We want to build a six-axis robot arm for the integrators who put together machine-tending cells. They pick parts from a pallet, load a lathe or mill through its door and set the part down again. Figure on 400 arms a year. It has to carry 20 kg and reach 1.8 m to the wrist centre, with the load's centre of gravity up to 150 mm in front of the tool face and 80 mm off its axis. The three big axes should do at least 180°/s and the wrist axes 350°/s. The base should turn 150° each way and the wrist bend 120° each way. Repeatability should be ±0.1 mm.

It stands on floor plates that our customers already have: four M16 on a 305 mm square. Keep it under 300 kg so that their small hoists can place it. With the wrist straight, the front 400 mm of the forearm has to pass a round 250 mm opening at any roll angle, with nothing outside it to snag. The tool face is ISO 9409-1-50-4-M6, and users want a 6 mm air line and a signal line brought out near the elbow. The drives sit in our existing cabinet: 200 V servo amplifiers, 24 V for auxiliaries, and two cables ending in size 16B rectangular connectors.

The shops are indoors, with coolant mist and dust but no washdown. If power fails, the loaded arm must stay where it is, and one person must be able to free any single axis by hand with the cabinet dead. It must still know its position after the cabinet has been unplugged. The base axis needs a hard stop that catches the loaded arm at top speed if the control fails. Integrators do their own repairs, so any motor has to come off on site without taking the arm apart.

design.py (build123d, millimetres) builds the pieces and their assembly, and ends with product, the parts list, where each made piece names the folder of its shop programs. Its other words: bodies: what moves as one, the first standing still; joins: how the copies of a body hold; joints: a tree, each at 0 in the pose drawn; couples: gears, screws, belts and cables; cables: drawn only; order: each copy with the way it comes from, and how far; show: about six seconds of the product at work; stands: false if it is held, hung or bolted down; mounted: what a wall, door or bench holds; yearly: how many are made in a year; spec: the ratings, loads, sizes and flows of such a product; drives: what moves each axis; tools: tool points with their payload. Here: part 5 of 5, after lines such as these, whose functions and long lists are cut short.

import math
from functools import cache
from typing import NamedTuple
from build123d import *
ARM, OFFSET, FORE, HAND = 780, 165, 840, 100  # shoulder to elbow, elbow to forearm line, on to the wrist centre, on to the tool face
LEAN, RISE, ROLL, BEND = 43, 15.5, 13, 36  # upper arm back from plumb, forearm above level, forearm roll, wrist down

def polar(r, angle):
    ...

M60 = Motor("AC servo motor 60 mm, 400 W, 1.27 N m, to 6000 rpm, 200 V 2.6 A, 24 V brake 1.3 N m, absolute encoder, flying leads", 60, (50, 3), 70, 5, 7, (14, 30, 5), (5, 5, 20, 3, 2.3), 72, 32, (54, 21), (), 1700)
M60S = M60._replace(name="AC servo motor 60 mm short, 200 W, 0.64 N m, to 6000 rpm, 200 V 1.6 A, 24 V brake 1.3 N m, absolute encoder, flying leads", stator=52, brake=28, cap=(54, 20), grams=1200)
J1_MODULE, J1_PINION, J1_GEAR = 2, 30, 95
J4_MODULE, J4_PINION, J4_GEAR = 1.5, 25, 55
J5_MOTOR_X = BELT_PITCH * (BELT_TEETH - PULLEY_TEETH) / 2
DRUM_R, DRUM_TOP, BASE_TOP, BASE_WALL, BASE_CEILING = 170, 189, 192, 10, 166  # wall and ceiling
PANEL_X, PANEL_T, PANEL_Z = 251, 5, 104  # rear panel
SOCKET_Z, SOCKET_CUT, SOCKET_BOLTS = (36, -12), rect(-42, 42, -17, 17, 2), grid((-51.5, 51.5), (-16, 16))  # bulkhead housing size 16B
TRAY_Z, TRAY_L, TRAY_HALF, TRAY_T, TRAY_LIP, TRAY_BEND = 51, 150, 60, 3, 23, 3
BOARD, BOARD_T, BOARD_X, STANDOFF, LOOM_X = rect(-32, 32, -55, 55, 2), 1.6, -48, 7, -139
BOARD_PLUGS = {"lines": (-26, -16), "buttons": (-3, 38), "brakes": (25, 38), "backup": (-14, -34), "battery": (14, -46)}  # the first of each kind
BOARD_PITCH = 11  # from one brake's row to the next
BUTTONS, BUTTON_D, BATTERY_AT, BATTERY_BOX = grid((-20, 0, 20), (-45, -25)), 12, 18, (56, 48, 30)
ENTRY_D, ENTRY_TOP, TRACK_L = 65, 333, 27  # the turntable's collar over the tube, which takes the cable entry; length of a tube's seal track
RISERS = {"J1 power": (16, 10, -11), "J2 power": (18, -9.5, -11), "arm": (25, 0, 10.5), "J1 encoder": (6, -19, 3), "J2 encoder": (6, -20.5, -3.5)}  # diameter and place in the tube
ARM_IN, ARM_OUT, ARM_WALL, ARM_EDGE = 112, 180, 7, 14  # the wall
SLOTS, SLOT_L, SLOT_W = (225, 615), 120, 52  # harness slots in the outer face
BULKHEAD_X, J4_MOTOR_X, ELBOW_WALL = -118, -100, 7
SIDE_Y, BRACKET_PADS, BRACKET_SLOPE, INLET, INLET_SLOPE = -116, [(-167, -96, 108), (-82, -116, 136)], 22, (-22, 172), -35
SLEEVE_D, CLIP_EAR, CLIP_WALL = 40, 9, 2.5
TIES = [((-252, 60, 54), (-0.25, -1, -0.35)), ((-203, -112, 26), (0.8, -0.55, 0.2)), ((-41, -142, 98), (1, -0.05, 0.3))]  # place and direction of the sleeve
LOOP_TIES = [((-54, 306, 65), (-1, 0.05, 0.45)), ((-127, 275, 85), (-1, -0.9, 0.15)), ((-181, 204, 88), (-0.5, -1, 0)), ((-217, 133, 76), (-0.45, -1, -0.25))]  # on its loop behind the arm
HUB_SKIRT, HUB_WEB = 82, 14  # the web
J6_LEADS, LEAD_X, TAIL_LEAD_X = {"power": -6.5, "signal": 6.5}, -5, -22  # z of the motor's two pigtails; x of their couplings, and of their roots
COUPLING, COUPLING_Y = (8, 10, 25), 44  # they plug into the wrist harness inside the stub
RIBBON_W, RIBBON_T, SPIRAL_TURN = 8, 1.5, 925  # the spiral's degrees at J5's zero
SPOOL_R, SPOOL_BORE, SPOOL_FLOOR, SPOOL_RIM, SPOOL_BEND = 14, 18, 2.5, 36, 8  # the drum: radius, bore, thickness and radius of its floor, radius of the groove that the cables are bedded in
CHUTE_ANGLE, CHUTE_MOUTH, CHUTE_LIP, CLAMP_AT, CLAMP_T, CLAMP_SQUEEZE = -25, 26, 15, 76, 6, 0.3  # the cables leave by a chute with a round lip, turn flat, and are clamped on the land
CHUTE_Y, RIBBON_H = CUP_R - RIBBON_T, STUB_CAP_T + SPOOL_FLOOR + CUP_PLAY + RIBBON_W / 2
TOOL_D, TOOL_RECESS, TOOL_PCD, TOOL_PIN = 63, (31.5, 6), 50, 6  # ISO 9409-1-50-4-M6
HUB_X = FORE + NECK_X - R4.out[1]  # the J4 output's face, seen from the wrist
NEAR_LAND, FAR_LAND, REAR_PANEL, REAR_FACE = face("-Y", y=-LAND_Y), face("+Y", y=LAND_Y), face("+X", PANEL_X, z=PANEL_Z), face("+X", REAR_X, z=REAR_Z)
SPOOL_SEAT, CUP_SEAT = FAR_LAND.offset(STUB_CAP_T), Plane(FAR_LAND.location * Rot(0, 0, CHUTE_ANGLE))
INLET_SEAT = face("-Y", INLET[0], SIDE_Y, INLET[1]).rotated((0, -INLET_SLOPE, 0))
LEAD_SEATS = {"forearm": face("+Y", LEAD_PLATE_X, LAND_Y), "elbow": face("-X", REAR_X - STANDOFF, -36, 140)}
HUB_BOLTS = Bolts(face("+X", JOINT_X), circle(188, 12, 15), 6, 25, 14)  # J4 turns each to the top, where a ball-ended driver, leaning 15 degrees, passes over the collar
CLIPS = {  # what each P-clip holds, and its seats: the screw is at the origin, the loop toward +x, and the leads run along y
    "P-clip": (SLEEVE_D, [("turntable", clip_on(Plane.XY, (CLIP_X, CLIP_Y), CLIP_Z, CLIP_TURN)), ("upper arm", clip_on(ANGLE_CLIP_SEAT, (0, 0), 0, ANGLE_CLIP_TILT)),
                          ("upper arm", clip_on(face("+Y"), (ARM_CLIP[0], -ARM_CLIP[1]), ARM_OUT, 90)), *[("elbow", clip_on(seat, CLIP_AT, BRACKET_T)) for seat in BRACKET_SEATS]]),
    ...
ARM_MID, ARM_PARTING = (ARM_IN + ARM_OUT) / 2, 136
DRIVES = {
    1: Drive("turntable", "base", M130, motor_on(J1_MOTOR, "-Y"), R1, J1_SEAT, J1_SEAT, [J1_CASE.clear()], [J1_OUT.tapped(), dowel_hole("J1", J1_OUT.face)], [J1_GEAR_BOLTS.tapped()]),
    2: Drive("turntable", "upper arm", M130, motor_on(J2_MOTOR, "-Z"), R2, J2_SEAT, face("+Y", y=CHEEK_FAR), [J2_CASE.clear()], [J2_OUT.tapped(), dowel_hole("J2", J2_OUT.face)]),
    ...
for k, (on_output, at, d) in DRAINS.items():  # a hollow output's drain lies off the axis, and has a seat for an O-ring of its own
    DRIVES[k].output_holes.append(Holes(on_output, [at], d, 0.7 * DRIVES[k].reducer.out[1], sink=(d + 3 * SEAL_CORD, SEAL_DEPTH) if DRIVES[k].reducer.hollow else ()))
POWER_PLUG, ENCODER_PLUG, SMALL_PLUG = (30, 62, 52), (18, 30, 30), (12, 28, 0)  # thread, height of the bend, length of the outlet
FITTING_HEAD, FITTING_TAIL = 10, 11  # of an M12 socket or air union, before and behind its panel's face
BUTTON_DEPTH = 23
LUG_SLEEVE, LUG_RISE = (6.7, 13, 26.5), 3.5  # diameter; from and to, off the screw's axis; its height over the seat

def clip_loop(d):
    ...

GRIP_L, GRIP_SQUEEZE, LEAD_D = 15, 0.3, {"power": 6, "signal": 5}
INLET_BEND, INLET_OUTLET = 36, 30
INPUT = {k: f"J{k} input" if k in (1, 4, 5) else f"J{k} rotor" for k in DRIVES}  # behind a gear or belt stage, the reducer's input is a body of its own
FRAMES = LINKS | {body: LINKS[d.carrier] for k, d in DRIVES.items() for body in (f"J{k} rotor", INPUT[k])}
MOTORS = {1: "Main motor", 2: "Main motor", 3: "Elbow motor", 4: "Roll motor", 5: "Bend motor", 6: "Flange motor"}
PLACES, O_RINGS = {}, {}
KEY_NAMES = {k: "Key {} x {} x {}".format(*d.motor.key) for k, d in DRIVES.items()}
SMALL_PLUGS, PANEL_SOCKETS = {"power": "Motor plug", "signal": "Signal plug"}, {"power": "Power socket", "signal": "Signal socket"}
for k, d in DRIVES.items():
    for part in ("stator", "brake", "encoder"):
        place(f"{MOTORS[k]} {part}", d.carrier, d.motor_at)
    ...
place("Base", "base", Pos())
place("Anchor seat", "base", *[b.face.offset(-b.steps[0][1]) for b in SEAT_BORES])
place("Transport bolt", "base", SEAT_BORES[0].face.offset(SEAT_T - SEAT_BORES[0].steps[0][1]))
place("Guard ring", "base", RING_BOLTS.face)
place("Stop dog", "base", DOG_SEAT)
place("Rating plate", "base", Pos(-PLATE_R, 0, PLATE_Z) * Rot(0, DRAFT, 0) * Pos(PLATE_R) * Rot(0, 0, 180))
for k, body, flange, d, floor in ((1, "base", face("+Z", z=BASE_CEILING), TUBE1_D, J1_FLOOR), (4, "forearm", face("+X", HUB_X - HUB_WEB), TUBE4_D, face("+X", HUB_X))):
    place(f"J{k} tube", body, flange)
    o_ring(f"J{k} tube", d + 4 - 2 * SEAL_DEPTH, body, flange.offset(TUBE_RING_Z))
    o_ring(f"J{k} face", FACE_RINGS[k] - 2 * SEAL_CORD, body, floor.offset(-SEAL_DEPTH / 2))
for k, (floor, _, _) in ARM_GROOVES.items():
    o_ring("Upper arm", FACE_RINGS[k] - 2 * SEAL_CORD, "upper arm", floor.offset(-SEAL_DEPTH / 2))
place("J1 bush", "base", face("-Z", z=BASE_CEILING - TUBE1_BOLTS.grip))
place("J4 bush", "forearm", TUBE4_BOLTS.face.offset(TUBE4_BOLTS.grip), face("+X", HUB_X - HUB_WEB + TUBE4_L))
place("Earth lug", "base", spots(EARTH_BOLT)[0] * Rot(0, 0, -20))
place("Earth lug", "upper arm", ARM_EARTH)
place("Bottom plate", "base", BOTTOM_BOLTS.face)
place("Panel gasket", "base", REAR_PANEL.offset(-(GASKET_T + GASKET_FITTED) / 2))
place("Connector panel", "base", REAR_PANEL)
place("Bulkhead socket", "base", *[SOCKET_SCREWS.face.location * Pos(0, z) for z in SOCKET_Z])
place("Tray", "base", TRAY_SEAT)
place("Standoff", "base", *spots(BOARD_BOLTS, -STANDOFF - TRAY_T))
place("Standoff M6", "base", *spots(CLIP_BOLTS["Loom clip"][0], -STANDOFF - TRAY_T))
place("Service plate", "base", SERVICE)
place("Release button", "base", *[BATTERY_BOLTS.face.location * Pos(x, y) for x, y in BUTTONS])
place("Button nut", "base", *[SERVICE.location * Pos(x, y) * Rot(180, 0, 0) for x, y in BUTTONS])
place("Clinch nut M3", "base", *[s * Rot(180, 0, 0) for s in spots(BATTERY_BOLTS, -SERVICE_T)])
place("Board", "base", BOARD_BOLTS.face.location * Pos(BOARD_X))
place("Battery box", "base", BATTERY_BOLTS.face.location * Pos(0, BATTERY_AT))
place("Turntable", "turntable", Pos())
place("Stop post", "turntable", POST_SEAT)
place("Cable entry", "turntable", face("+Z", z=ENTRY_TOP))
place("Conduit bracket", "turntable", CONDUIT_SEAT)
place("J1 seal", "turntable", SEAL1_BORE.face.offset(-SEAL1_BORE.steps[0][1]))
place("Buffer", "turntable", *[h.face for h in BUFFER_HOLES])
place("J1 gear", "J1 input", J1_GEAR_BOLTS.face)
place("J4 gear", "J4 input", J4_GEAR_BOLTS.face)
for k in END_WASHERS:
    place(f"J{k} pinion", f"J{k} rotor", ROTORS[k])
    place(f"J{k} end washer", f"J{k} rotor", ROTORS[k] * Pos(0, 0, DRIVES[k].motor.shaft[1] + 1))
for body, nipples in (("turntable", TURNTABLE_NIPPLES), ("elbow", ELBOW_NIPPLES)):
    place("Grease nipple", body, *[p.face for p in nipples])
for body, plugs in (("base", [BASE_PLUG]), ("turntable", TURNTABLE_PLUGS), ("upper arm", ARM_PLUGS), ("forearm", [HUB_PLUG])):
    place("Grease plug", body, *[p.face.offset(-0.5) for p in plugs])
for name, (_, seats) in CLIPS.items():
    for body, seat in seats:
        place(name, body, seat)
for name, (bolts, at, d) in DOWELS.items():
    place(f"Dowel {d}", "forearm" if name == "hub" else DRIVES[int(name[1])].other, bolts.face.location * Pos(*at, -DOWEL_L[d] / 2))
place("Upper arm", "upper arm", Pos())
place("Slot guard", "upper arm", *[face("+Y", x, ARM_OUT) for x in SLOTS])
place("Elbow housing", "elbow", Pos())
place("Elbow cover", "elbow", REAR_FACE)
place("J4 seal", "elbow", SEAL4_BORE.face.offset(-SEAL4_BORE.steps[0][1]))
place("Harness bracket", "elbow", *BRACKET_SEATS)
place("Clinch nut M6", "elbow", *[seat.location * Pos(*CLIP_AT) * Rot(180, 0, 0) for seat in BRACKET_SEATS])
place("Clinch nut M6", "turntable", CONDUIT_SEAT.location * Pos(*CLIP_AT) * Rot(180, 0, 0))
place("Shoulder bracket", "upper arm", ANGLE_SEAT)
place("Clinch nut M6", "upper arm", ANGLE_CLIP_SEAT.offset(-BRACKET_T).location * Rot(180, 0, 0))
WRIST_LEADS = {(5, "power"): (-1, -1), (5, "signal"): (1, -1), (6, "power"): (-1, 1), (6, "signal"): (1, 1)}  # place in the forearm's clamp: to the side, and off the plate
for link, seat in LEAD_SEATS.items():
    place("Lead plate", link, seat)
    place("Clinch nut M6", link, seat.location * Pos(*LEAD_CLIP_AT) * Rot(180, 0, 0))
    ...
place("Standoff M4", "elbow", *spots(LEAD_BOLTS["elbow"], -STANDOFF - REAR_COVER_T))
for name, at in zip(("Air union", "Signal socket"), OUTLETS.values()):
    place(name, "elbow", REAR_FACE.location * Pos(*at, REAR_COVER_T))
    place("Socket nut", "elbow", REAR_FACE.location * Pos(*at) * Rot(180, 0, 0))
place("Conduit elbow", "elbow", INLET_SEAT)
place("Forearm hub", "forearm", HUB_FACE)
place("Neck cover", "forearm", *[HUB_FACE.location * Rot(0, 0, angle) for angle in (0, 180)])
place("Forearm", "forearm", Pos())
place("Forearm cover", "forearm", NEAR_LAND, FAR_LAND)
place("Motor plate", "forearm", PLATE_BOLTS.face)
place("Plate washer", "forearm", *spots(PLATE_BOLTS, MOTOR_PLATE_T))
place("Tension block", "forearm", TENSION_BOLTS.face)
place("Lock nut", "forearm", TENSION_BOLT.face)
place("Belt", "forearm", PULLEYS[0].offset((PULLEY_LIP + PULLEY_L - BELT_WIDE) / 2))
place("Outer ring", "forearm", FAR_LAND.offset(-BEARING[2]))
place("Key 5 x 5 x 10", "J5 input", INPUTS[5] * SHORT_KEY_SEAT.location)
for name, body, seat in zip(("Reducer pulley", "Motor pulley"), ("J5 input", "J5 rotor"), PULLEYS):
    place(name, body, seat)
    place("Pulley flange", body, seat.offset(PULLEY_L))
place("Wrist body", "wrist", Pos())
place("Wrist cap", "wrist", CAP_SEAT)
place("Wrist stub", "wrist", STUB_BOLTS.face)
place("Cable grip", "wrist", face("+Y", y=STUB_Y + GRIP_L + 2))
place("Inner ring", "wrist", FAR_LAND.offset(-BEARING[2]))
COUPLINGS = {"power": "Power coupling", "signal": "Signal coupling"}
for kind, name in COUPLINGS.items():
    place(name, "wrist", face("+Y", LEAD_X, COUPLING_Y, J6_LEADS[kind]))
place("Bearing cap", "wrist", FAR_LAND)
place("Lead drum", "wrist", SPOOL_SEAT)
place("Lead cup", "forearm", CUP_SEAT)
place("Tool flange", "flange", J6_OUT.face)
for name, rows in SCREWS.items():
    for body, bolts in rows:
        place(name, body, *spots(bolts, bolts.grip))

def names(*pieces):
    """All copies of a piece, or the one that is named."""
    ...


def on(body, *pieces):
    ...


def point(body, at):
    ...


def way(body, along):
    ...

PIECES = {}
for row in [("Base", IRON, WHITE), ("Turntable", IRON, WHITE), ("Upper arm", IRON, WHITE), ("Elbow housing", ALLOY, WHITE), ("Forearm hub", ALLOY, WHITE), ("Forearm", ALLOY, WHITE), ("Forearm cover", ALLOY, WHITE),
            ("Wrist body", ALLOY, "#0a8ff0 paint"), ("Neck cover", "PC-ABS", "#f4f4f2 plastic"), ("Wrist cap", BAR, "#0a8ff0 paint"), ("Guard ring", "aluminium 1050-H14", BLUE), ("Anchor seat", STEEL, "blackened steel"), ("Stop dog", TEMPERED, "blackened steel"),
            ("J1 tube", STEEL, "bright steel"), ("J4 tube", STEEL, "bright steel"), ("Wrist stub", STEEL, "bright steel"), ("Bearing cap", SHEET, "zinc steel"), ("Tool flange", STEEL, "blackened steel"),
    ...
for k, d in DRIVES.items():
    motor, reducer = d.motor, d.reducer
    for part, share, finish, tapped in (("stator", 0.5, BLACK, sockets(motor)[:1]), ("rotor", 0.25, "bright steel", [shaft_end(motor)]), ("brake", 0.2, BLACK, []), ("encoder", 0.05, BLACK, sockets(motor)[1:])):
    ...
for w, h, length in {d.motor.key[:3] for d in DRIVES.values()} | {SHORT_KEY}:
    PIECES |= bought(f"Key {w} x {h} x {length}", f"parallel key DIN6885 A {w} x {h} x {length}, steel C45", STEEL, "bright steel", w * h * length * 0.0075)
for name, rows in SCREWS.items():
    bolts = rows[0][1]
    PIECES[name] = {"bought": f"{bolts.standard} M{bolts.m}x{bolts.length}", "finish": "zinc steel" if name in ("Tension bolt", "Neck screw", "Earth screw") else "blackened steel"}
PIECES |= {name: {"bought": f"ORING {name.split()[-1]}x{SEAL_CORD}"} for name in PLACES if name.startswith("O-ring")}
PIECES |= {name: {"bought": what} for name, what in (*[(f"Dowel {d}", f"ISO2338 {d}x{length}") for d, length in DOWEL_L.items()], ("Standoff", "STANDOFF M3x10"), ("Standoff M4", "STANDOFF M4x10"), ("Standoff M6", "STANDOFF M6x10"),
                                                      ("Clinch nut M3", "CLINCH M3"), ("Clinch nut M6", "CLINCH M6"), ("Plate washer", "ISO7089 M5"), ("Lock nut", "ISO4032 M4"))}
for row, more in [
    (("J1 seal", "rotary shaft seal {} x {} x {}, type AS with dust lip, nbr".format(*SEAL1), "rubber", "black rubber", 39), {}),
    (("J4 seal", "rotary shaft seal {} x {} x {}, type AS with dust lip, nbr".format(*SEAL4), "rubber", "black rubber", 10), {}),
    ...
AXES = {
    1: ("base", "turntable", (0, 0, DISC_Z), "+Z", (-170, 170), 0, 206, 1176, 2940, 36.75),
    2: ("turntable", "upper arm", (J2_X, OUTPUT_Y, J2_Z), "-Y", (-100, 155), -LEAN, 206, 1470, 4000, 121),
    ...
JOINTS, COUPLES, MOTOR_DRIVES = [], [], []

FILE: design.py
for k, (parent, child, at, axis, limits, pose, speed, rated, peak, ratio) in AXES.items():
    d = DRIVES[k]
    JOINTS.append({"name": f"J{k}", "type": "hinge", "on": parent, "moves": child, "at": point(parent, at), "axis": way(parent, axis), "range": [v - pose for v in limits]})
    for body, spot in {INPUT[k]: d.seat, f"J{k} rotor": d.motor_at}.items():
        JOINTS.append({"name": body, "type": "hinge", "on": d.carrier, "moves": body, "at": point(d.carrier, spot.origin), "axis": way(parent, axis)})
    COUPLES.append({"follows": INPUT[k], "drive": f"J{k}", "ratio": ratio if k == 2 else -ratio, "between": [f"J{k} reducer input-1", f"J{k} reducer output-1"], "unit": True})
    MOTOR_DRIVES.append({"joint": f"J{k}", "by": [f"{MOTORS[k]} {part}-{1 + (k == 2)}" for part in ("stator", "rotor")], "rated": rated, "peak": peak, "speed": speed, "brake": True})
COUPLES += [{"follows": "J1 rotor", "drive": "J1 input", "ratio": -J1_GEAR / J1_PINION, "between": ["J1 pinion-1", "J1 gear-1"]},
            {"follows": "J4 rotor", "drive": "J4 input", "ratio": -J4_GEAR / J4_PINION, "between": ["J4 pinion-1", "J4 gear-1"]},
            {"follows": "J5 rotor", "drive": "J5 input", "between": ["Motor pulley-1", "Reducer pulley-1"], "belt": "Belt-1"}]


def put(body, along, travel, *pieces):
    return {"put": names(*pieces), "from": way(body, along), "travel": travel}


def fit(*pieces, travel=60, back=False):
    """Each copy goes in along its own axis; copies that share a direction go in one step."""
    steps = {}
    for copy in names(*pieces):
        name, number = copy.rsplit("-", 1)
        body, spot = PLACES[name][int(number) - 1]
        steps.setdefault((name, *way(body, Plane(spot).z_dir * (-1 if back else 1))), []).append(copy)
    return [{"put": group, "from": list(along), "travel": travel} for (_, *along), group in steps.items()]


def group(name, *steps):
    return {"group": name, "steps": [s for step in steps for s in (step if isinstance(step, list) else [step])]}


def stretched_on(owner):
    return [{"put": [ring], "in_place": "opened"} for ring in O_RINGS.get(owner, [])]


DIRECT = (2, 3, 6)  # these reducers' inputs ride on their motors' shafts
HOLLOW = [k for k, d in DRIVES.items() if d.reducer.hollow]
OUTPUT_DOWELS = dict(zip(DRIVES, names("Dowel 8", "Dowel 6-1", "Dowel 4")))


def motor_group(k, *more):
    number = 1 + (k == 2)
    return group(f"J{k} motor", {"put": [f"{MOTORS[k]} {part}-{number}" for part in ("stator", "rotor", "brake", "encoder")]}, stretched_on(f"J{k} motor"), fit(*on(f"J{k} rotor", KEY_NAMES[k])),
                 fit(f"J{k} reducer input", f"J{k} end screw", travel=140) if k in DIRECT else [], *more)


def reducer_group(k, *more):
    """Its dowel is pressed on the bench, with the reducer's back on the anvil."""
    return group(f"J{k} reducer", {"put": [f"J{k} reducer {part}-1" for part in ("case", "output", "input")[:2 if k in DIRECT else 3]]}, fit(OUTPUT_DOWELS[k]), stretched_on(f"J{k} reducer"), fit(*O_RINGS.get(f"J{k} drain", [])), *more)


def clamped(link, *clips):
    """P-clips of a link, and their screws."""
    seats = [(name, body) for name, (_, rows) in CLIPS.items() for body, _ in rows]
    return fit(*on(link, *clips), *[f"Clip screw-{k + 1}" for k, (name, body) in enumerate(seats) if name in clips and body == link])


def lead_plate(link):
    """The sockets drop into their slots; their nuts and plugs follow."""
    number = list(LEAD_SEATS).index(link) + 1
    sockets = [copy for name in PANEL_SOCKETS.values() for copy in on(link, name)[:2]]
    return group(f"{link} lead plate", {"put": [f"Lead plate-{number}"]}, fit(on(link, "Clinch nut M6")[-1]), put(link, LEAD_SEATS[link].z_dir, 30, *sockets),
                 fit(*on(link, "Socket nut")[:4], *[copy for name in SMALL_PLUGS.values() for copy in on(link, name)[-2:]], travel=30), clamped(link, "Lead clip"))


def hub_screws():
    """Each comes in from the side, between the hub's flange and the elbow's collar, and then along its axis."""
    along = Vector(way("forearm", "+X")) * 40
    return [{"put": [copy], "path": [list(along), list(Vector(way("forearm", (0, *at))) * 150)]} for copy, at in zip(names("Hub screw"), HUB_BOLTS.points)]


def mount(k, part, travel=200):
    """A motor or reducer goes into its seat, and is screwed down."""
    d = DRIVES[k]
    along = -d.motor_at.z_dir if part == "motor" else d.seat.z_dir * (-1 if k == 5 else 1)
    return [put(d.carrier, along, travel, f"@J{k} {part}"), *fit(f"J{k} {'motor' if part == 'motor' else 'case'} screw", travel=travel * 0.7)]


ORDER = group(
    "robot",
    reducer_group(1, fit("J1 gear", "J1 gear screw")), motor_group(1, fit("J1 pinion", "J1 end washer", "J1 end screw", travel=80)),
    reducer_group(2), motor_group(2), reducer_group(3), motor_group(3),
    reducer_group(4, fit("J4 gear", "J4 gear screw")), motor_group(4, fit("J4 pinion", "J4 end washer", "J4 end screw", "Motor plug-1", "Signal plug-1")),
    reducer_group(5, fit("Key 5 x 5 x 10")), motor_group(5, fit("Motor plate", "J5 motor screw", "Motor pulley")), reducer_group(6), motor_group(6),
    [group(f"bracket {k}", {"put": [name]}, fit(f"Clinch nut M6-{k}")) for k, name in enumerate(names("Harness bracket", "Conduit bracket", "Shoulder bracket"), 1)], [lead_plate(link) for link in LEAD_SEATS],
    group("turntable", {"put": ["Turntable-1"]}, fit("Stop post", "Post screw", "J1 seal", travel=80), mount(1, "reducer"), mount(2, "reducer"), mount(2, "motor", 260), mount(1, "motor"), put("turntable", "-Y", 60, "@bracket 3"),
          fit("Buffer", *on("turntable", "Bracket screw", "Grease nipple", "Grease plug", "Power plug", "Encoder plug")), clamped("turntable", "P-clip", "Conduit clip")),
    [group(f"J{k} tube", {"put": [f"J{k} tube-1"]}, stretched_on(f"J{k} tube"), fit(f"J{k} bush")) for k in HOLLOW],
    group("upper arm", {"put": ["Upper arm-1"]}, fit(*O_RINGS["Upper arm"]), put("upper arm", "+Y", 60, "@bracket 4"), fit(*on("upper arm", "Bracket screw"))),
    group("hub", {"put": ["Forearm hub-1"]}, fit(*O_RINGS["J4 face"], *on("forearm", "Grease plug")), put("forearm", "-X", 200, "@J4 tube"), fit("J4 tube screw", travel=100)),
    group("tray", {"put": ["Tray-1"]}, fit("Standoff", "Standoff M6", back=True)),
    group("tensioner", {"put": ["Tension bolt-1"]}, fit("Lock nut", back=True), put("forearm", "+X", 40, "Tension block")),
    group("elbow cover", {"put": ["Elbow cover-1"]}, fit("Standoff M4", back=True), fit("Air union", names("Signal socket")[-1], *names("Socket nut")[-2:], travel=30),
          put("elbow", "-X", 60, "@elbow lead plate"), fit(*on("elbow", "Lead plate screw"))),
    group("elbow", {"put": ["Elbow housing-1"]}, mount(3, "reducer", 250), mount(3, "motor", 260), fit("J4 seal", travel=100), mount(4, "reducer"), mount(4, "motor", 320),
          put("elbow", "+X", 80, "@elbow cover"), fit("Elbow cover screw"), put("elbow", "-Y", 60, "@bracket 1"), put("elbow", "-Y", 60, "@bracket 2"),
          fit(*on("elbow", "Bracket screw"), "Conduit elbow", "Inlet screw", *on("elbow", "Grease nipple", "Power plug", "Encoder plug")), clamped("elbow", "P-clip")),
    group("forearm", {"put": ["Forearm-1"]}, fit("Dowel 6-2")),
    group("grip", {"put": ["Cable grip-1"]}, fit(*COUPLINGS.values(), travel=40)),
    group("panel", {"put": ["Connector panel-1"]}, fit("Bulkhead socket", "Socket screw"), put("base", "-X", 60, "@tray"), fit("Tray screw", travel=20), fit("Board", "Board screw"), clamped("base", "Loom clip")),
    group("service plate", {"put": ["Service plate-1"]}, fit("Clinch nut M3", "Release button", "Button nut", "Battery box", "Battery screw")),
    {"put": ["Base-1"]}, fit("Anchor seat", "Transport bolt", "Guard ring", "Ring screw", "Stop dog", "Dog screw", *O_RINGS["J1 face"], *on("base", "Grease plug")), put("base", "-X", 60, "Rating plate"),
    put("base", "+Z", 200, "@turntable"), fit("J1 output screw", travel=220), put("base", "-Z", 340, "@J1 tube"), fit("J1 tube screw", "Earth lug-1", "Earth screw-1", travel=200), fit("Cable entry", travel=320),
    put("upper arm", "+Y", 150, "@upper arm"), fit("J2 output screw", travel=80), put("elbow", "-Y", 150, "@elbow"), fit("J3 output screw", *on("upper arm", "Grease plug", "Earth lug", "Earth screw"), travel=80),
    [{"put": [guard], "in_place": "opened"} for guard in names("Slot guard")], clamped("upper arm", "P-clip"),
    put("forearm", "-X", 200, "@hub"), fit("J4 output screw", travel=100), put("forearm", "-X", 60, "@forearm"), hub_screws(),
    put("forearm", "+Y", 120, "Neck cover-1"), put("forearm", "-Y", 120, "Neck cover-2"), fit("Neck screw"),
    put("forearm", "-X", 200, "Wrist body"), mount(5, "reducer"), fit("J5 output screw", travel=140), mount(6, "reducer"), mount(6, "motor"),
    fit("Wrist cap", "Wrist cap screw", travel=30), fit("Wrist stub", "Stub screw"), put("forearm", "+Y", 60, "Inner ring", "Outer ring"), put("wrist", "+Y", 60, "@grip"),
    fit("Bearing cap", "Bearing cap screw", "Lead drum", "Drum screw", "Lead cup", "Cup screw", "Tool flange", "J6 output screw"),
    put("forearm", "-Y", 200, "@J5 motor"), fit("Plate washer", "Plate screw", "Reducer pulley", "Belt", "Pulley flange", "Pulley screw"), put("forearm", "-Y", 60, "@tensioner"), fit("Block screw"),
    put("forearm", "+Y", 60, "@forearm lead plate"), fit(*on("forearm", "Lead plate screw")), fit("Forearm cover", "Cover screw"),
    fit("Panel gasket"), put("base", "+X", 220, "@panel"), fit("Panel screw"), put("base", "+Y", 80, "@service plate"), fit("Service screw"), fit("Bottom plate", "Bottom screw"),
)["steps"]


def cable(d, finish, *stations):
    """Stations are (body, point) or (body, point, direction), in that body's coordinates."""
    at = [Vector(point(body, p)) for body, p, *_ in stations]
    ways = [way(s[0], s[2]) if s[2:] else list(((at[k + 1] - at[k]).normalized() + (at[k] - at[k - 1]).normalized()).normalized()) for k, s in enumerate(stations)]
    return {"d": d, "finish": finish, "through": [[s[0], list(p), w] for s, p, w in zip(stations, at, ways)]}

def local(body, frame, at, along=None):
    """A station in the coordinates of a seat or of a piece."""
    frame = Plane(frame) if isinstance(frame, Location) else frame
    return body, tuple(frame.from_local_coords(at)), *([frame.from_local_coords(along) - frame.origin] if along else [])


def on_copy(name, number, at, along):
    return local(*PLACES[name][number - 1], at, along)


def plug_end(name, number, plug, sense=-1):
    """The station at which a lead enters its plug, or leaves it."""
    _, height, outlet = plug
    return on_copy(name, number, (outlet, 0, height), (sense, 0, 0) if outlet else (0, 0, sense))


def tail_end(name, number):
    return on_copy(name, number, (0, 0, -FITTING_TAIL), (0, 0, 1))


def in_clip(name, number, sense=1, aside=0, up=0):
    x, _, z = clip_loop(CLIPS[name][0]).origin
    return on_copy(name, number, (x + aside, 0, z + up), (0, sense, 0))


def riser(lead, socket, *bow):
    """From a socket of the rear panel through the loom clamp, round a slack bow in the drum, and up the J1 tube into the cable entry."""
    _, x, y = RISERS[lead]
    return (behind(socket, 1.3 * y, 0 if socket else x), in_clip("Loom clip", 1, -1, -y, x), *[("base", *station) for station in bow],
            ("base", (x, y, BASE_CEILING - 8), "+Z"), ("turntable", (x, y, ENTRY_TOP - GRIP_L), "+Z"), ("turntable", (x, y, ENTRY_TOP + 3), "+Z"))


def tie(at, along):
    """A cable tie round the sleeve."""
    ring = Plane(at, z_dir=along)
    return cable(5, "black plastic", *[("elbow", tuple(ring.from_local_coords(polar(SLEEVE_D / 2 + 1, a))), ring.x_dir * polar(1, a + 90)[0] + ring.y_dir * polar(1, a + 90)[1]) for a in range(0, 361, 60)])


def on_board(plug, along, step=0):
    return "base", (BOARD_MID + BOARD_PLUGS[plug][0], BOARD_PLUGS[plug][1] + step, BOARD_TOP + 1), along


def from_sleeve(x, y):
    """A lead of the arm bundle, where it turns in through the inlet."""
    return local("elbow", INLET_SEAT, (INLET_OUTLET - 2, y, INLET_BEND - 1 - x), (-1, 0, 0)), local("elbow", INLET_SEAT, (x, y, INLET_BEND - INLET_OUTLET + 1), (0, 0, -1))


def copy_number(names_by_kind, link, lead):
    """Of a wrist lead's socket or plug."""
    return (names_by_kind is SMALL_PLUGS) + 2 * list(LEAD_SEATS).index(link) + lead[0] - 4


def socket_of(link, lead):
    return tail_end(PANEL_SOCKETS[lead[1]], copy_number(PANEL_SOCKETS, link, lead))


def wrist_lead(lead):
    """From plug to plug: it lies loose between the two clamps, and twists there with J4."""
    (side, up), plug = WRIST_LEADS[lead], SMALL_PLUGS[lead[1]]
    y, z = up * LEAD_APART, -side * LEAD_APART
    return cable(LEAD_D[lead[1]], RUBBER, plug_end(plug, copy_number(SMALL_PLUGS, "elbow", lead), SMALL_PLUG, 1), in_clip("Lead clip", 2, 1, -side * LEAD_APART, -y), ("elbow", (86, 67 + y, 143 + z), (-1, 0, 0.25)),
                 ("elbow", (-10, 22 + y, 168 + z)), ("elbow", (J4_MOTOR_X + 8, y, OFFSET + z), "-X"), ("forearm", (HUB_X - HUB_WEB - 10, y, z), "-X"), ("forearm", (460, 8 + y, z)), ("forearm", (336, 52 + y, z), (-1, 0.6, 0)),
                 in_clip("Lead clip", 1, -1, -side * LEAD_APART, y), plug_end(plug, copy_number(SMALL_PLUGS, "forearm", lead), SMALL_PLUG))


def pigtail(kind):
    """The J6 motor's loose cores loop round under the stub, so that their socket can be drawn out of its bore."""
    z, r = J6_LEADS[kind], PIGTAIL_BEND
    side, x, y = math.copysign(1, z), LEAD_X + r, COUPLING_Y - r
    loop = [("wrist", (x + r * s, y, z + side * r * (1 + c)), (c, 0, -side * s)) for c, s in (polar(1, a) for a in range(0, 180, 45))]
    rise = [("wrist", (x - r * s, COUPLING_Y - r * c, z), (-c, s, 0)) for c, s in (polar(1, a) for a in (0, 45, 90))]
    return cable(PIGTAIL_D, RUBBER, ("wrist", (TAIL_LEAD_X, M60S.side / 2, z), (0.1, 0.7, side)), ("wrist", (-13, y + 1, z + side * 16), (1, 0, side * 0.6)), *loop, *rise)


def ribbon(kind):
    """A flat cable of the wrist harness: from its coupling through the drum's groove, round the spiral, and through chute and clamp to its socket."""
    off = -math.copysign(RIBBON_T / 2, J6_LEADS[kind])
    first, turned_by, steps = 2 * SPOOL_BEND, SPIRAL_TURN - BEND, 20
    rise = [("wrist", (LEAD_X, COUPLING_Y + COUPLING[2], J6_LEADS[kind]), "+Y"), local("wrist", FAR_LAND, (LEAD_X, 4 * off, 4), (0.2, -0.7 * off, 1))]
    groove = [local("wrist", FAR_LAND.location * Pos(0, -SPOOL_BEND) * Rot(0, 0, -a), (0, SPOOL_BEND + off, RIBBON_H), (1, 0, 0)) for a in (25, 80, 130, 180)]
    spiral = [local("forearm", CUP_SEAT.location * Rot(0, 0, turned_by * (1 - k / steps)), (0, first + (CHUTE_Y - first) * k / steps + off, RIBBON_H), (1, 0.06 * (k < steps), 0)) for k in range(1, steps + 1)]
    flat_h = RIBBON_T - CLAMP_SQUEEZE / 2 - off
    chute = [local("forearm", CUP_SEAT, at, (1, 0, 0)) for at in ((CHUTE_MOUTH + 8, CHUTE_Y + off, RIBBON_H), (CLAMP_AT - 10, CHUTE_Y, flat_h), (CLAMP_AT + 8, CHUTE_Y, flat_h))]
    return cable(RIBBON_T, "#c8c8c0 plastic", *rise, *groove, *spiral, *chute, socket_of("forearm", (6, kind)))


def inlet_lead(lead, x, y):
    """From the sleeve to its socket on the elbow cover's lead plate."""
    end = socket_of("elbow", lead)
    z = end[1][2]
    return cable(LEAD_D[lead[1]], RUBBER, *from_sleeve(x, y), ("elbow", (8, -70, (z + INLET[1]) / 2)), ("elbow", (81, -73, z), "+X"), end)


def button_lead(k):
    """From a brake's row on the board to its release button."""
    end = on_copy("Release button", k + 1, (0, 0, -BUTTON_DEPTH), (0, 0, 1))
    return cable(2.5, RUBBER, on_board("buttons", "+Z", -k * BOARD_PITCH), ("base", (BOARD_MID - 12 + 3 * k, 44, 92), (0, 1, 1)), end)


def brake_lead(k):
    """From a brake's row on the board to its cores in the motor's power lead."""
    x, y = polar(2.5, 60 * k)
    along_board = [("base", (228 + x, 22, 76 + y), "+Y")] * (k > 2)
    return cable(2.5, RUBBER, on_board("brakes", "+Z", -k * BOARD_PITCH), *along_board, ("base", (222 + x, 37 + y, 108), "+Z"), behind(0, 37 + y, -6 - x, "+X"))


def earth_lug(number):
    return on_copy("Earth lug", number, (LUG_SLEEVE[2], 0, LUG_RISE), (-1, 0, 0))


def behind(socket, y, z=0, along="-X"):
    return "base", (SOCKET_BACK, y, PANEL_Z + SOCKET_Z[socket] + z), along


SOCKET_BACK, RUBBER, EARTH, AIR, LEAD_APART = PANEL_X + PANEL_T - 16, "black rubber", "#9bb020 plastic", "#2060c0 plastic", 3.1
BOARD_TOP, BOARD_MID = TRAY_Z + TRAY_T + STANDOFF + BOARD_T, PANEL_X + BOARD_X
PIGTAIL_D, PIGTAIL_BEND = 3, 10
UNDER_NECK = ("elbow", (-269, -15, 31), (0.07, -1, 0))
ARM_RUN = (*riser("arm", 0, ((-5, 114, 35), (-1, 0.1, -0.4)), ((-69, 70, 31), (-0.3, -1, 0.3)), ((-39, 13, 94), (0.9, 0.1, 1))),
           ("turntable", (-9, 40, 380), (-0.3, 1, 0.4)), ("turntable", (-42, 95, 358), (-0.5, 1, -0.5)), ("turntable", (-49, 143, 339), (0.45, 1, -0.3)), in_clip("P-clip", 1, -1))
SHOULDER_LOOP = [("turntable", (129, 242, 293), (0.64, 0.72, -0.29)), ("turntable", (171, 383, 277), (-0.14, 0.98, 0.13)), ("turntable", (97, 491, 338), (-0.72, 0.33, 0.6)),
                 ("upper arm", (62, 472, -148), (-0.02, -0.49, 0.87)), ("upper arm", (73, 364, -42), (0.23, -0.84, 0.5))]
SLOT_ENTRY = ("upper arm", (SLOTS[0] - 13, ARM_OUT - 4, 0), (1, -0.8, 0))
# Supplies, from the cabinet through the two bulkhead sockets:
#   motor power, 3 x 200 V from six servo amplifiers, upper socket: J1 and J2 24 A (67 A peak, 4 x 6 mm2), J3 9 A (27 A, 4 x 2.5), J4 5 A (15 A, 4 x 1), J5 2.6 A and J6 1.6 A (8 and 5 A, 4 x 0.75)
#   brakes, 24 V, lower socket, one line from each amplifier's brake output, through the board to two cores of its motor's power lead: J1 and J2 0.9 A, J3 0.7 A, J4 0.5 A, J5 and J6 0.35 A
#   brake release, 24 V 1 A from the cabinet's key switch or from a hand battery on the lower socket: each button on the service plate opens its own brake, as long as it is held
#   encoders, 5 V 0.6 A and one serial pair each from the amplifiers, lower socket; 3.6 V backup from the battery box through the board, on two more cores of each encoder lead, with a return of its own
#   for the user's tool, lower socket to the elbow cover: eight cores for 24 V 2 A, and a 6 mm air tube
# J1 and J2 have a power and an encoder lead of their own. J3 to J6 have theirs in the arm bundle, with the user's lines and the upper arm's earth; none is over 11 mm, which sets how tightly the sleeve may bend.
# The leads lie loose side by side, and are made for torsion: J1 twists them over 0.6 m between loom clamp and cable entry, and J4 over 0.7 m between the two lead plates.
# Each lead is made up and tested with its plug on. Its other end is a clip-in module of a bulkhead socket or an M12 socket, which goes first through sleeve and tubes; the grommets are split.
# Across J5 the J6 leads are high-flex flat cables, 8 x 1.5: six cores of 0.25 mm2 for 300 V 4 A (phases, earth, brake; 5 A peak), and three screened pairs for the encoder.
# Protective earth goes from the upper socket to the base's screw and the upper arm's, and in each power lead to that motor's frame and the casting that carries it.
# Each amplifier guards its motor against overload by its current and the winding's thermal model.
# The stop button is on the cabinet's pendant: the amplifiers brake the arm, the six brakes close, and then the torque is cut on two channels (stop category 1).
# A 33 V suppressor across each coil lets its brake close at once when the power fails.
CABLES = [
    cable(RISERS["J1 power"][0], RUBBER, *riser("J1 power", 0, ((51, -49, 105), (-0.5, -1, 0.25)), ((-39, -141, 83), (-1, 0, -0.7)), ((-89, -86, 27), (0, 1, -0.4)), ((-35, 4, 42), (1, 0.5, 0.85))),
          ("turntable", (7, -26, 418), (-0.2, -0.7, 1)), ("turntable", (3, -97, 451), (0.3, -1, 0)), plug_end("Power plug", 1, POWER_PLUG)),
    cable(RISERS["J2 power"][0], RUBBER, *riser("J2 power", 0, ((36, -72, 81), (-0.25, -1, -0.1)), ((-57, -137, 32), (-1, 0.3, -0.45)), ((-106, -77, 16), (-0.1, 1, 0)), ((-75, -11, 35), (1, 0.6, 0.5))),
          ("turntable", (17, 23, 431), (0.85, 1, 0.75)), ("turntable", (110, 86, 440), (1, 0.1, -0.2)), ("turntable", (244, 34, 421), (1, -0.9, -0.7)), ("turntable", (275, -44, 295), (-0.55, -1, -0.75)),
          ("turntable", (214, -87, 278), (-1, -0.25, 0.2)), in_clip("Conduit clip", 1, -1), ("turntable", (4, -151, 324), (-1, -0.8, 0.15)), plug_end("Power plug", 2, POWER_PLUG)),
    cable(RISERS["J1 encoder"][0], RUBBER, *riser("J1 encoder", 1, ((-20, 8, 15), "-X"), ((-100, 8, 60), "+Z")), ("turntable", (20, -75, 515)), plug_end("Encoder plug", 1, ENCODER_PLUG)),
    cable(RISERS["J2 encoder"][0], RUBBER, *riser("J2 encoder", 1, ((-22, -1, 18), "-X"), ((-111, -1, 65), "+Z")), ("turntable", (-22, -51, 398), "-Y"), ("turntable", (-1, -129, 337)), ("turntable", (-67, -268, 394)),
          plug_end("Encoder plug", 2, ENCODER_PLUG)),
    cable(RISERS["arm"][0], RUBBER, *ARM_RUN),
    cable(14, RUBBER, behind(1, 17, 9), *ARM_RUN[1:]),  # the encoder leads and user's lines join the arm bundle at the loom clamp
    # At the shoulder the sleeve stands out along the J2 axis in one wide loop, 920 mm between its clamps, which keeps a radius of about 140 over J2's range.
    # At the elbow it runs out along the J3 axis and loops back round the arm's end: 820 mm between its clamps, of which J3's far end needs 650.
    cable(SLEEVE_D, "#a09a9a fabric", in_clip("P-clip", 1, -1), *SHOULDER_LOOP, in_clip("P-clip", 2, -1),
          SLOT_ENTRY, ("upper arm", (SLOTS[0] + 90, ARM_MID, 0), "+X"), ("upper arm", (SLOTS[1] - 90, ARM_MID, 0), "+X"), ("upper arm", (SLOTS[1], ARM_OUT + 2, 0), (0.8, 1, 0)),
          in_clip("P-clip", 3, -1), ("upper arm", (792, 259, 8), (0.3, 1, 0.3)), *[("elbow", *spot) for spot in LOOP_TIES], ("elbow", *TIES[0]), UNDER_NECK, ("elbow", *TIES[1]),
          in_clip("P-clip", 4), in_clip("P-clip", 5), ("elbow", *TIES[2]), ("elbow", (2, -147, 104), (1, -0.1, 0.2)), ("elbow", (25, -151, 128), "+Z"), local("elbow", INLET_SEAT, (INLET_OUTLET - 8, 0, INLET_BEND - 1), (-1, 0, 0))),
    *[tie(*spot) for spot in TIES + LOOP_TIES],
    cable(11, RUBBER, UNDER_NECK, ("elbow", (-217, -67, 32), (1, -0.25, 0.05)), ("elbow", (-153, -74, 33), (1, -0.3, 0)), plug_end("Power plug", 3, POWER_PLUG)),
    cable(6, RUBBER, ("elbow", *TIES[1]), ("elbow", (-140, -174, 40)), plug_end("Encoder plug", 3, ENCODER_PLUG)),
    cable(7, RUBBER, *from_sleeve(-11, 7), ("elbow", (-25, -91, 187), (0, 1, 0.4)), ("elbow", (-24, -38, 209), (0, 1, -0.3)), plug_end("Motor plug", 1, SMALL_PLUG)),
    cable(5, RUBBER, *from_sleeve(-3, 9), ("elbow", (-16, -85, 184)), ("elbow", (20, -35, 205)), plug_end("Signal plug", 1, SMALL_PLUG)),
    inlet_lead((6, "power"), 3, 5), inlet_lead((5, "power"), -4, 1), inlet_lead((5, "signal"), 4, -3), inlet_lead((6, "signal"), 3, -10),
    cable(6, AIR, *from_sleeve(-11, -4), ("elbow", (-20, -68, 137)), ("elbow", (40, -63, 86)), tail_end("Air union", 1)),
    cable(5, RUBBER, *from_sleeve(-4, -8), ("elbow", (-6, -68, 138)), ("elbow", (61, -55, 98)), tail_end("Signal socket", 5)),
    *[wrist_lead(lead) for lead in WRIST_LEADS],
    cable(LEAD_D["power"], RUBBER, ("forearm", (J5_MOTOR_X - M60.side / 2, -10, 16), "-X"), ("forearm", (162, 31, 24), "+Y"), ("forearm", (171, 71, 26)), socket_of("forearm", (5, "power"))),
    cable(LEAD_D["signal"], RUBBER, ("forearm", (J5_MOTOR_X - M60.cap[0] / 2, 52, 0), "-X"), ("forearm", (166, 46, -8)), ("forearm", (162, 73, -24)), socket_of("forearm", (5, "signal"))),
    *[lead(kind) for kind in J6_LEADS for lead in (pigtail, ribbon)],
    cable(5, EARTH, behind(0, 36, 10), ("base", (165, 30, 155)), ("base", (140, 44, 162)), earth_lug(1)),  # protective earth, 6 mm2
    cable(5, EARTH, (*SLOT_ENTRY[:2], (-0.3, 0.7, 1)), ("upper arm", (199, 190, 36)), earth_lug(2)),
    cable(7, RUBBER, behind(1, -20, 8), ("base", (200, -20, 102)), on_board("lines", "-Z")),  # six brake lines, the release line and their return
    *[brake_lead(k) for k in range(len(BUTTONS))],
    *[button_lead(k) for k in range(len(BUTTONS))],
    cable(3, RUBBER, on_copy("Battery box", 1, (-14, 0, -BATTERY_BOX[2]), (0, 0, -1)), ("base", (192, 10, 74)), ("base", (214, -32, 80)), on_board("battery", "-Z")),
    cable(4, RUBBER, on_board("backup", "+Z"), ("base", (205, -36, 88)), behind(1, -35, 0, "+X")),  # backup cores to the encoder leads
]

product = {
    "name": "Six-axis industrial arm, 20 kg, 1.8 m",
    "yearly": 400,
    "pieces": PIECES,
    "bodies": {body: on(body, *PLACES) for body in FRAMES},
    "joins": [[copy, holder, "press"] for holder, fitted in (
        ("Turntable-1", names("J1 seal", "Cable entry")), ("Elbow housing-1", ["J4 seal-1"]), ("Forearm-1", ["Outer ring-1", "Dowel 6-2"]), ("Wrist stub-1", ["Inner ring-1", "Cable grip-1"]), ("Cable grip-1", names(*COUPLINGS.values())),
        ("Tray-1", names("Standoff", "Standoff M6")), ("Service plate-1", names("Clinch nut M3")), ("Elbow cover-1", names("Standoff M4")), *[(f"J{k} tube-1", names(f"J{k} bush")) for k in HOLLOW],
        *[(f"J{k} reducer output-1", [dowel]) for k, dowel in OUTPUT_DOWELS.items()],
        *[(sheet, [nut]) for sheet, nut in zip(names("Harness bracket", "Conduit bracket", "Shoulder bracket", "Lead plate"), names("Clinch nut M6"))]) for copy in fitted]
        + [[copy, "Base-1", "glue"] for copy in names("Anchor seat", "Rating plate")] + [["Transport bolt-1", "Anchor seat-1", "rests"]],
    "joints": JOINTS,
    "couples": COUPLES,
    "drives": MOTOR_DRIVES,
    "tools": [{"on": "Tool flange-1", "at": point("flange", (-HAND, 0, 0)), "payload_kg": 20}],
    "cables": CABLES,
    "order": ORDER,
    "show": [
        {"move": {"J1": -35, "J2": 75, "J3": -15, "J4": -ROLL, "J5": 10}, "seconds": 1.6},
        {"move": {"J2": 90, "J3": -10, "J5": -10, "J6": 90}, "seconds": 0.7},
        {"move": {"J2": 55, "J3": -35, "J5": 40}, "seconds": 0.8},
        {"move": {"J1": 140, "J4": 80, "J5": 25, "J6": -270}, "seconds": 1.6},
        {"move": {"J2": 80, "J3": -20, "J4": -ROLL, "J5": 10}, "seconds": 0.9},
        {"move": {f"J{k}": 0 for k in AXES}, "seconds": 1.6},
    ],
    "stands": False,
    "mounted": ["Base-1"],
    "spec": {"grams": 270000, "mates": [["Tool flange-1", f"PCD {TOOL_PCD}"]]},
}
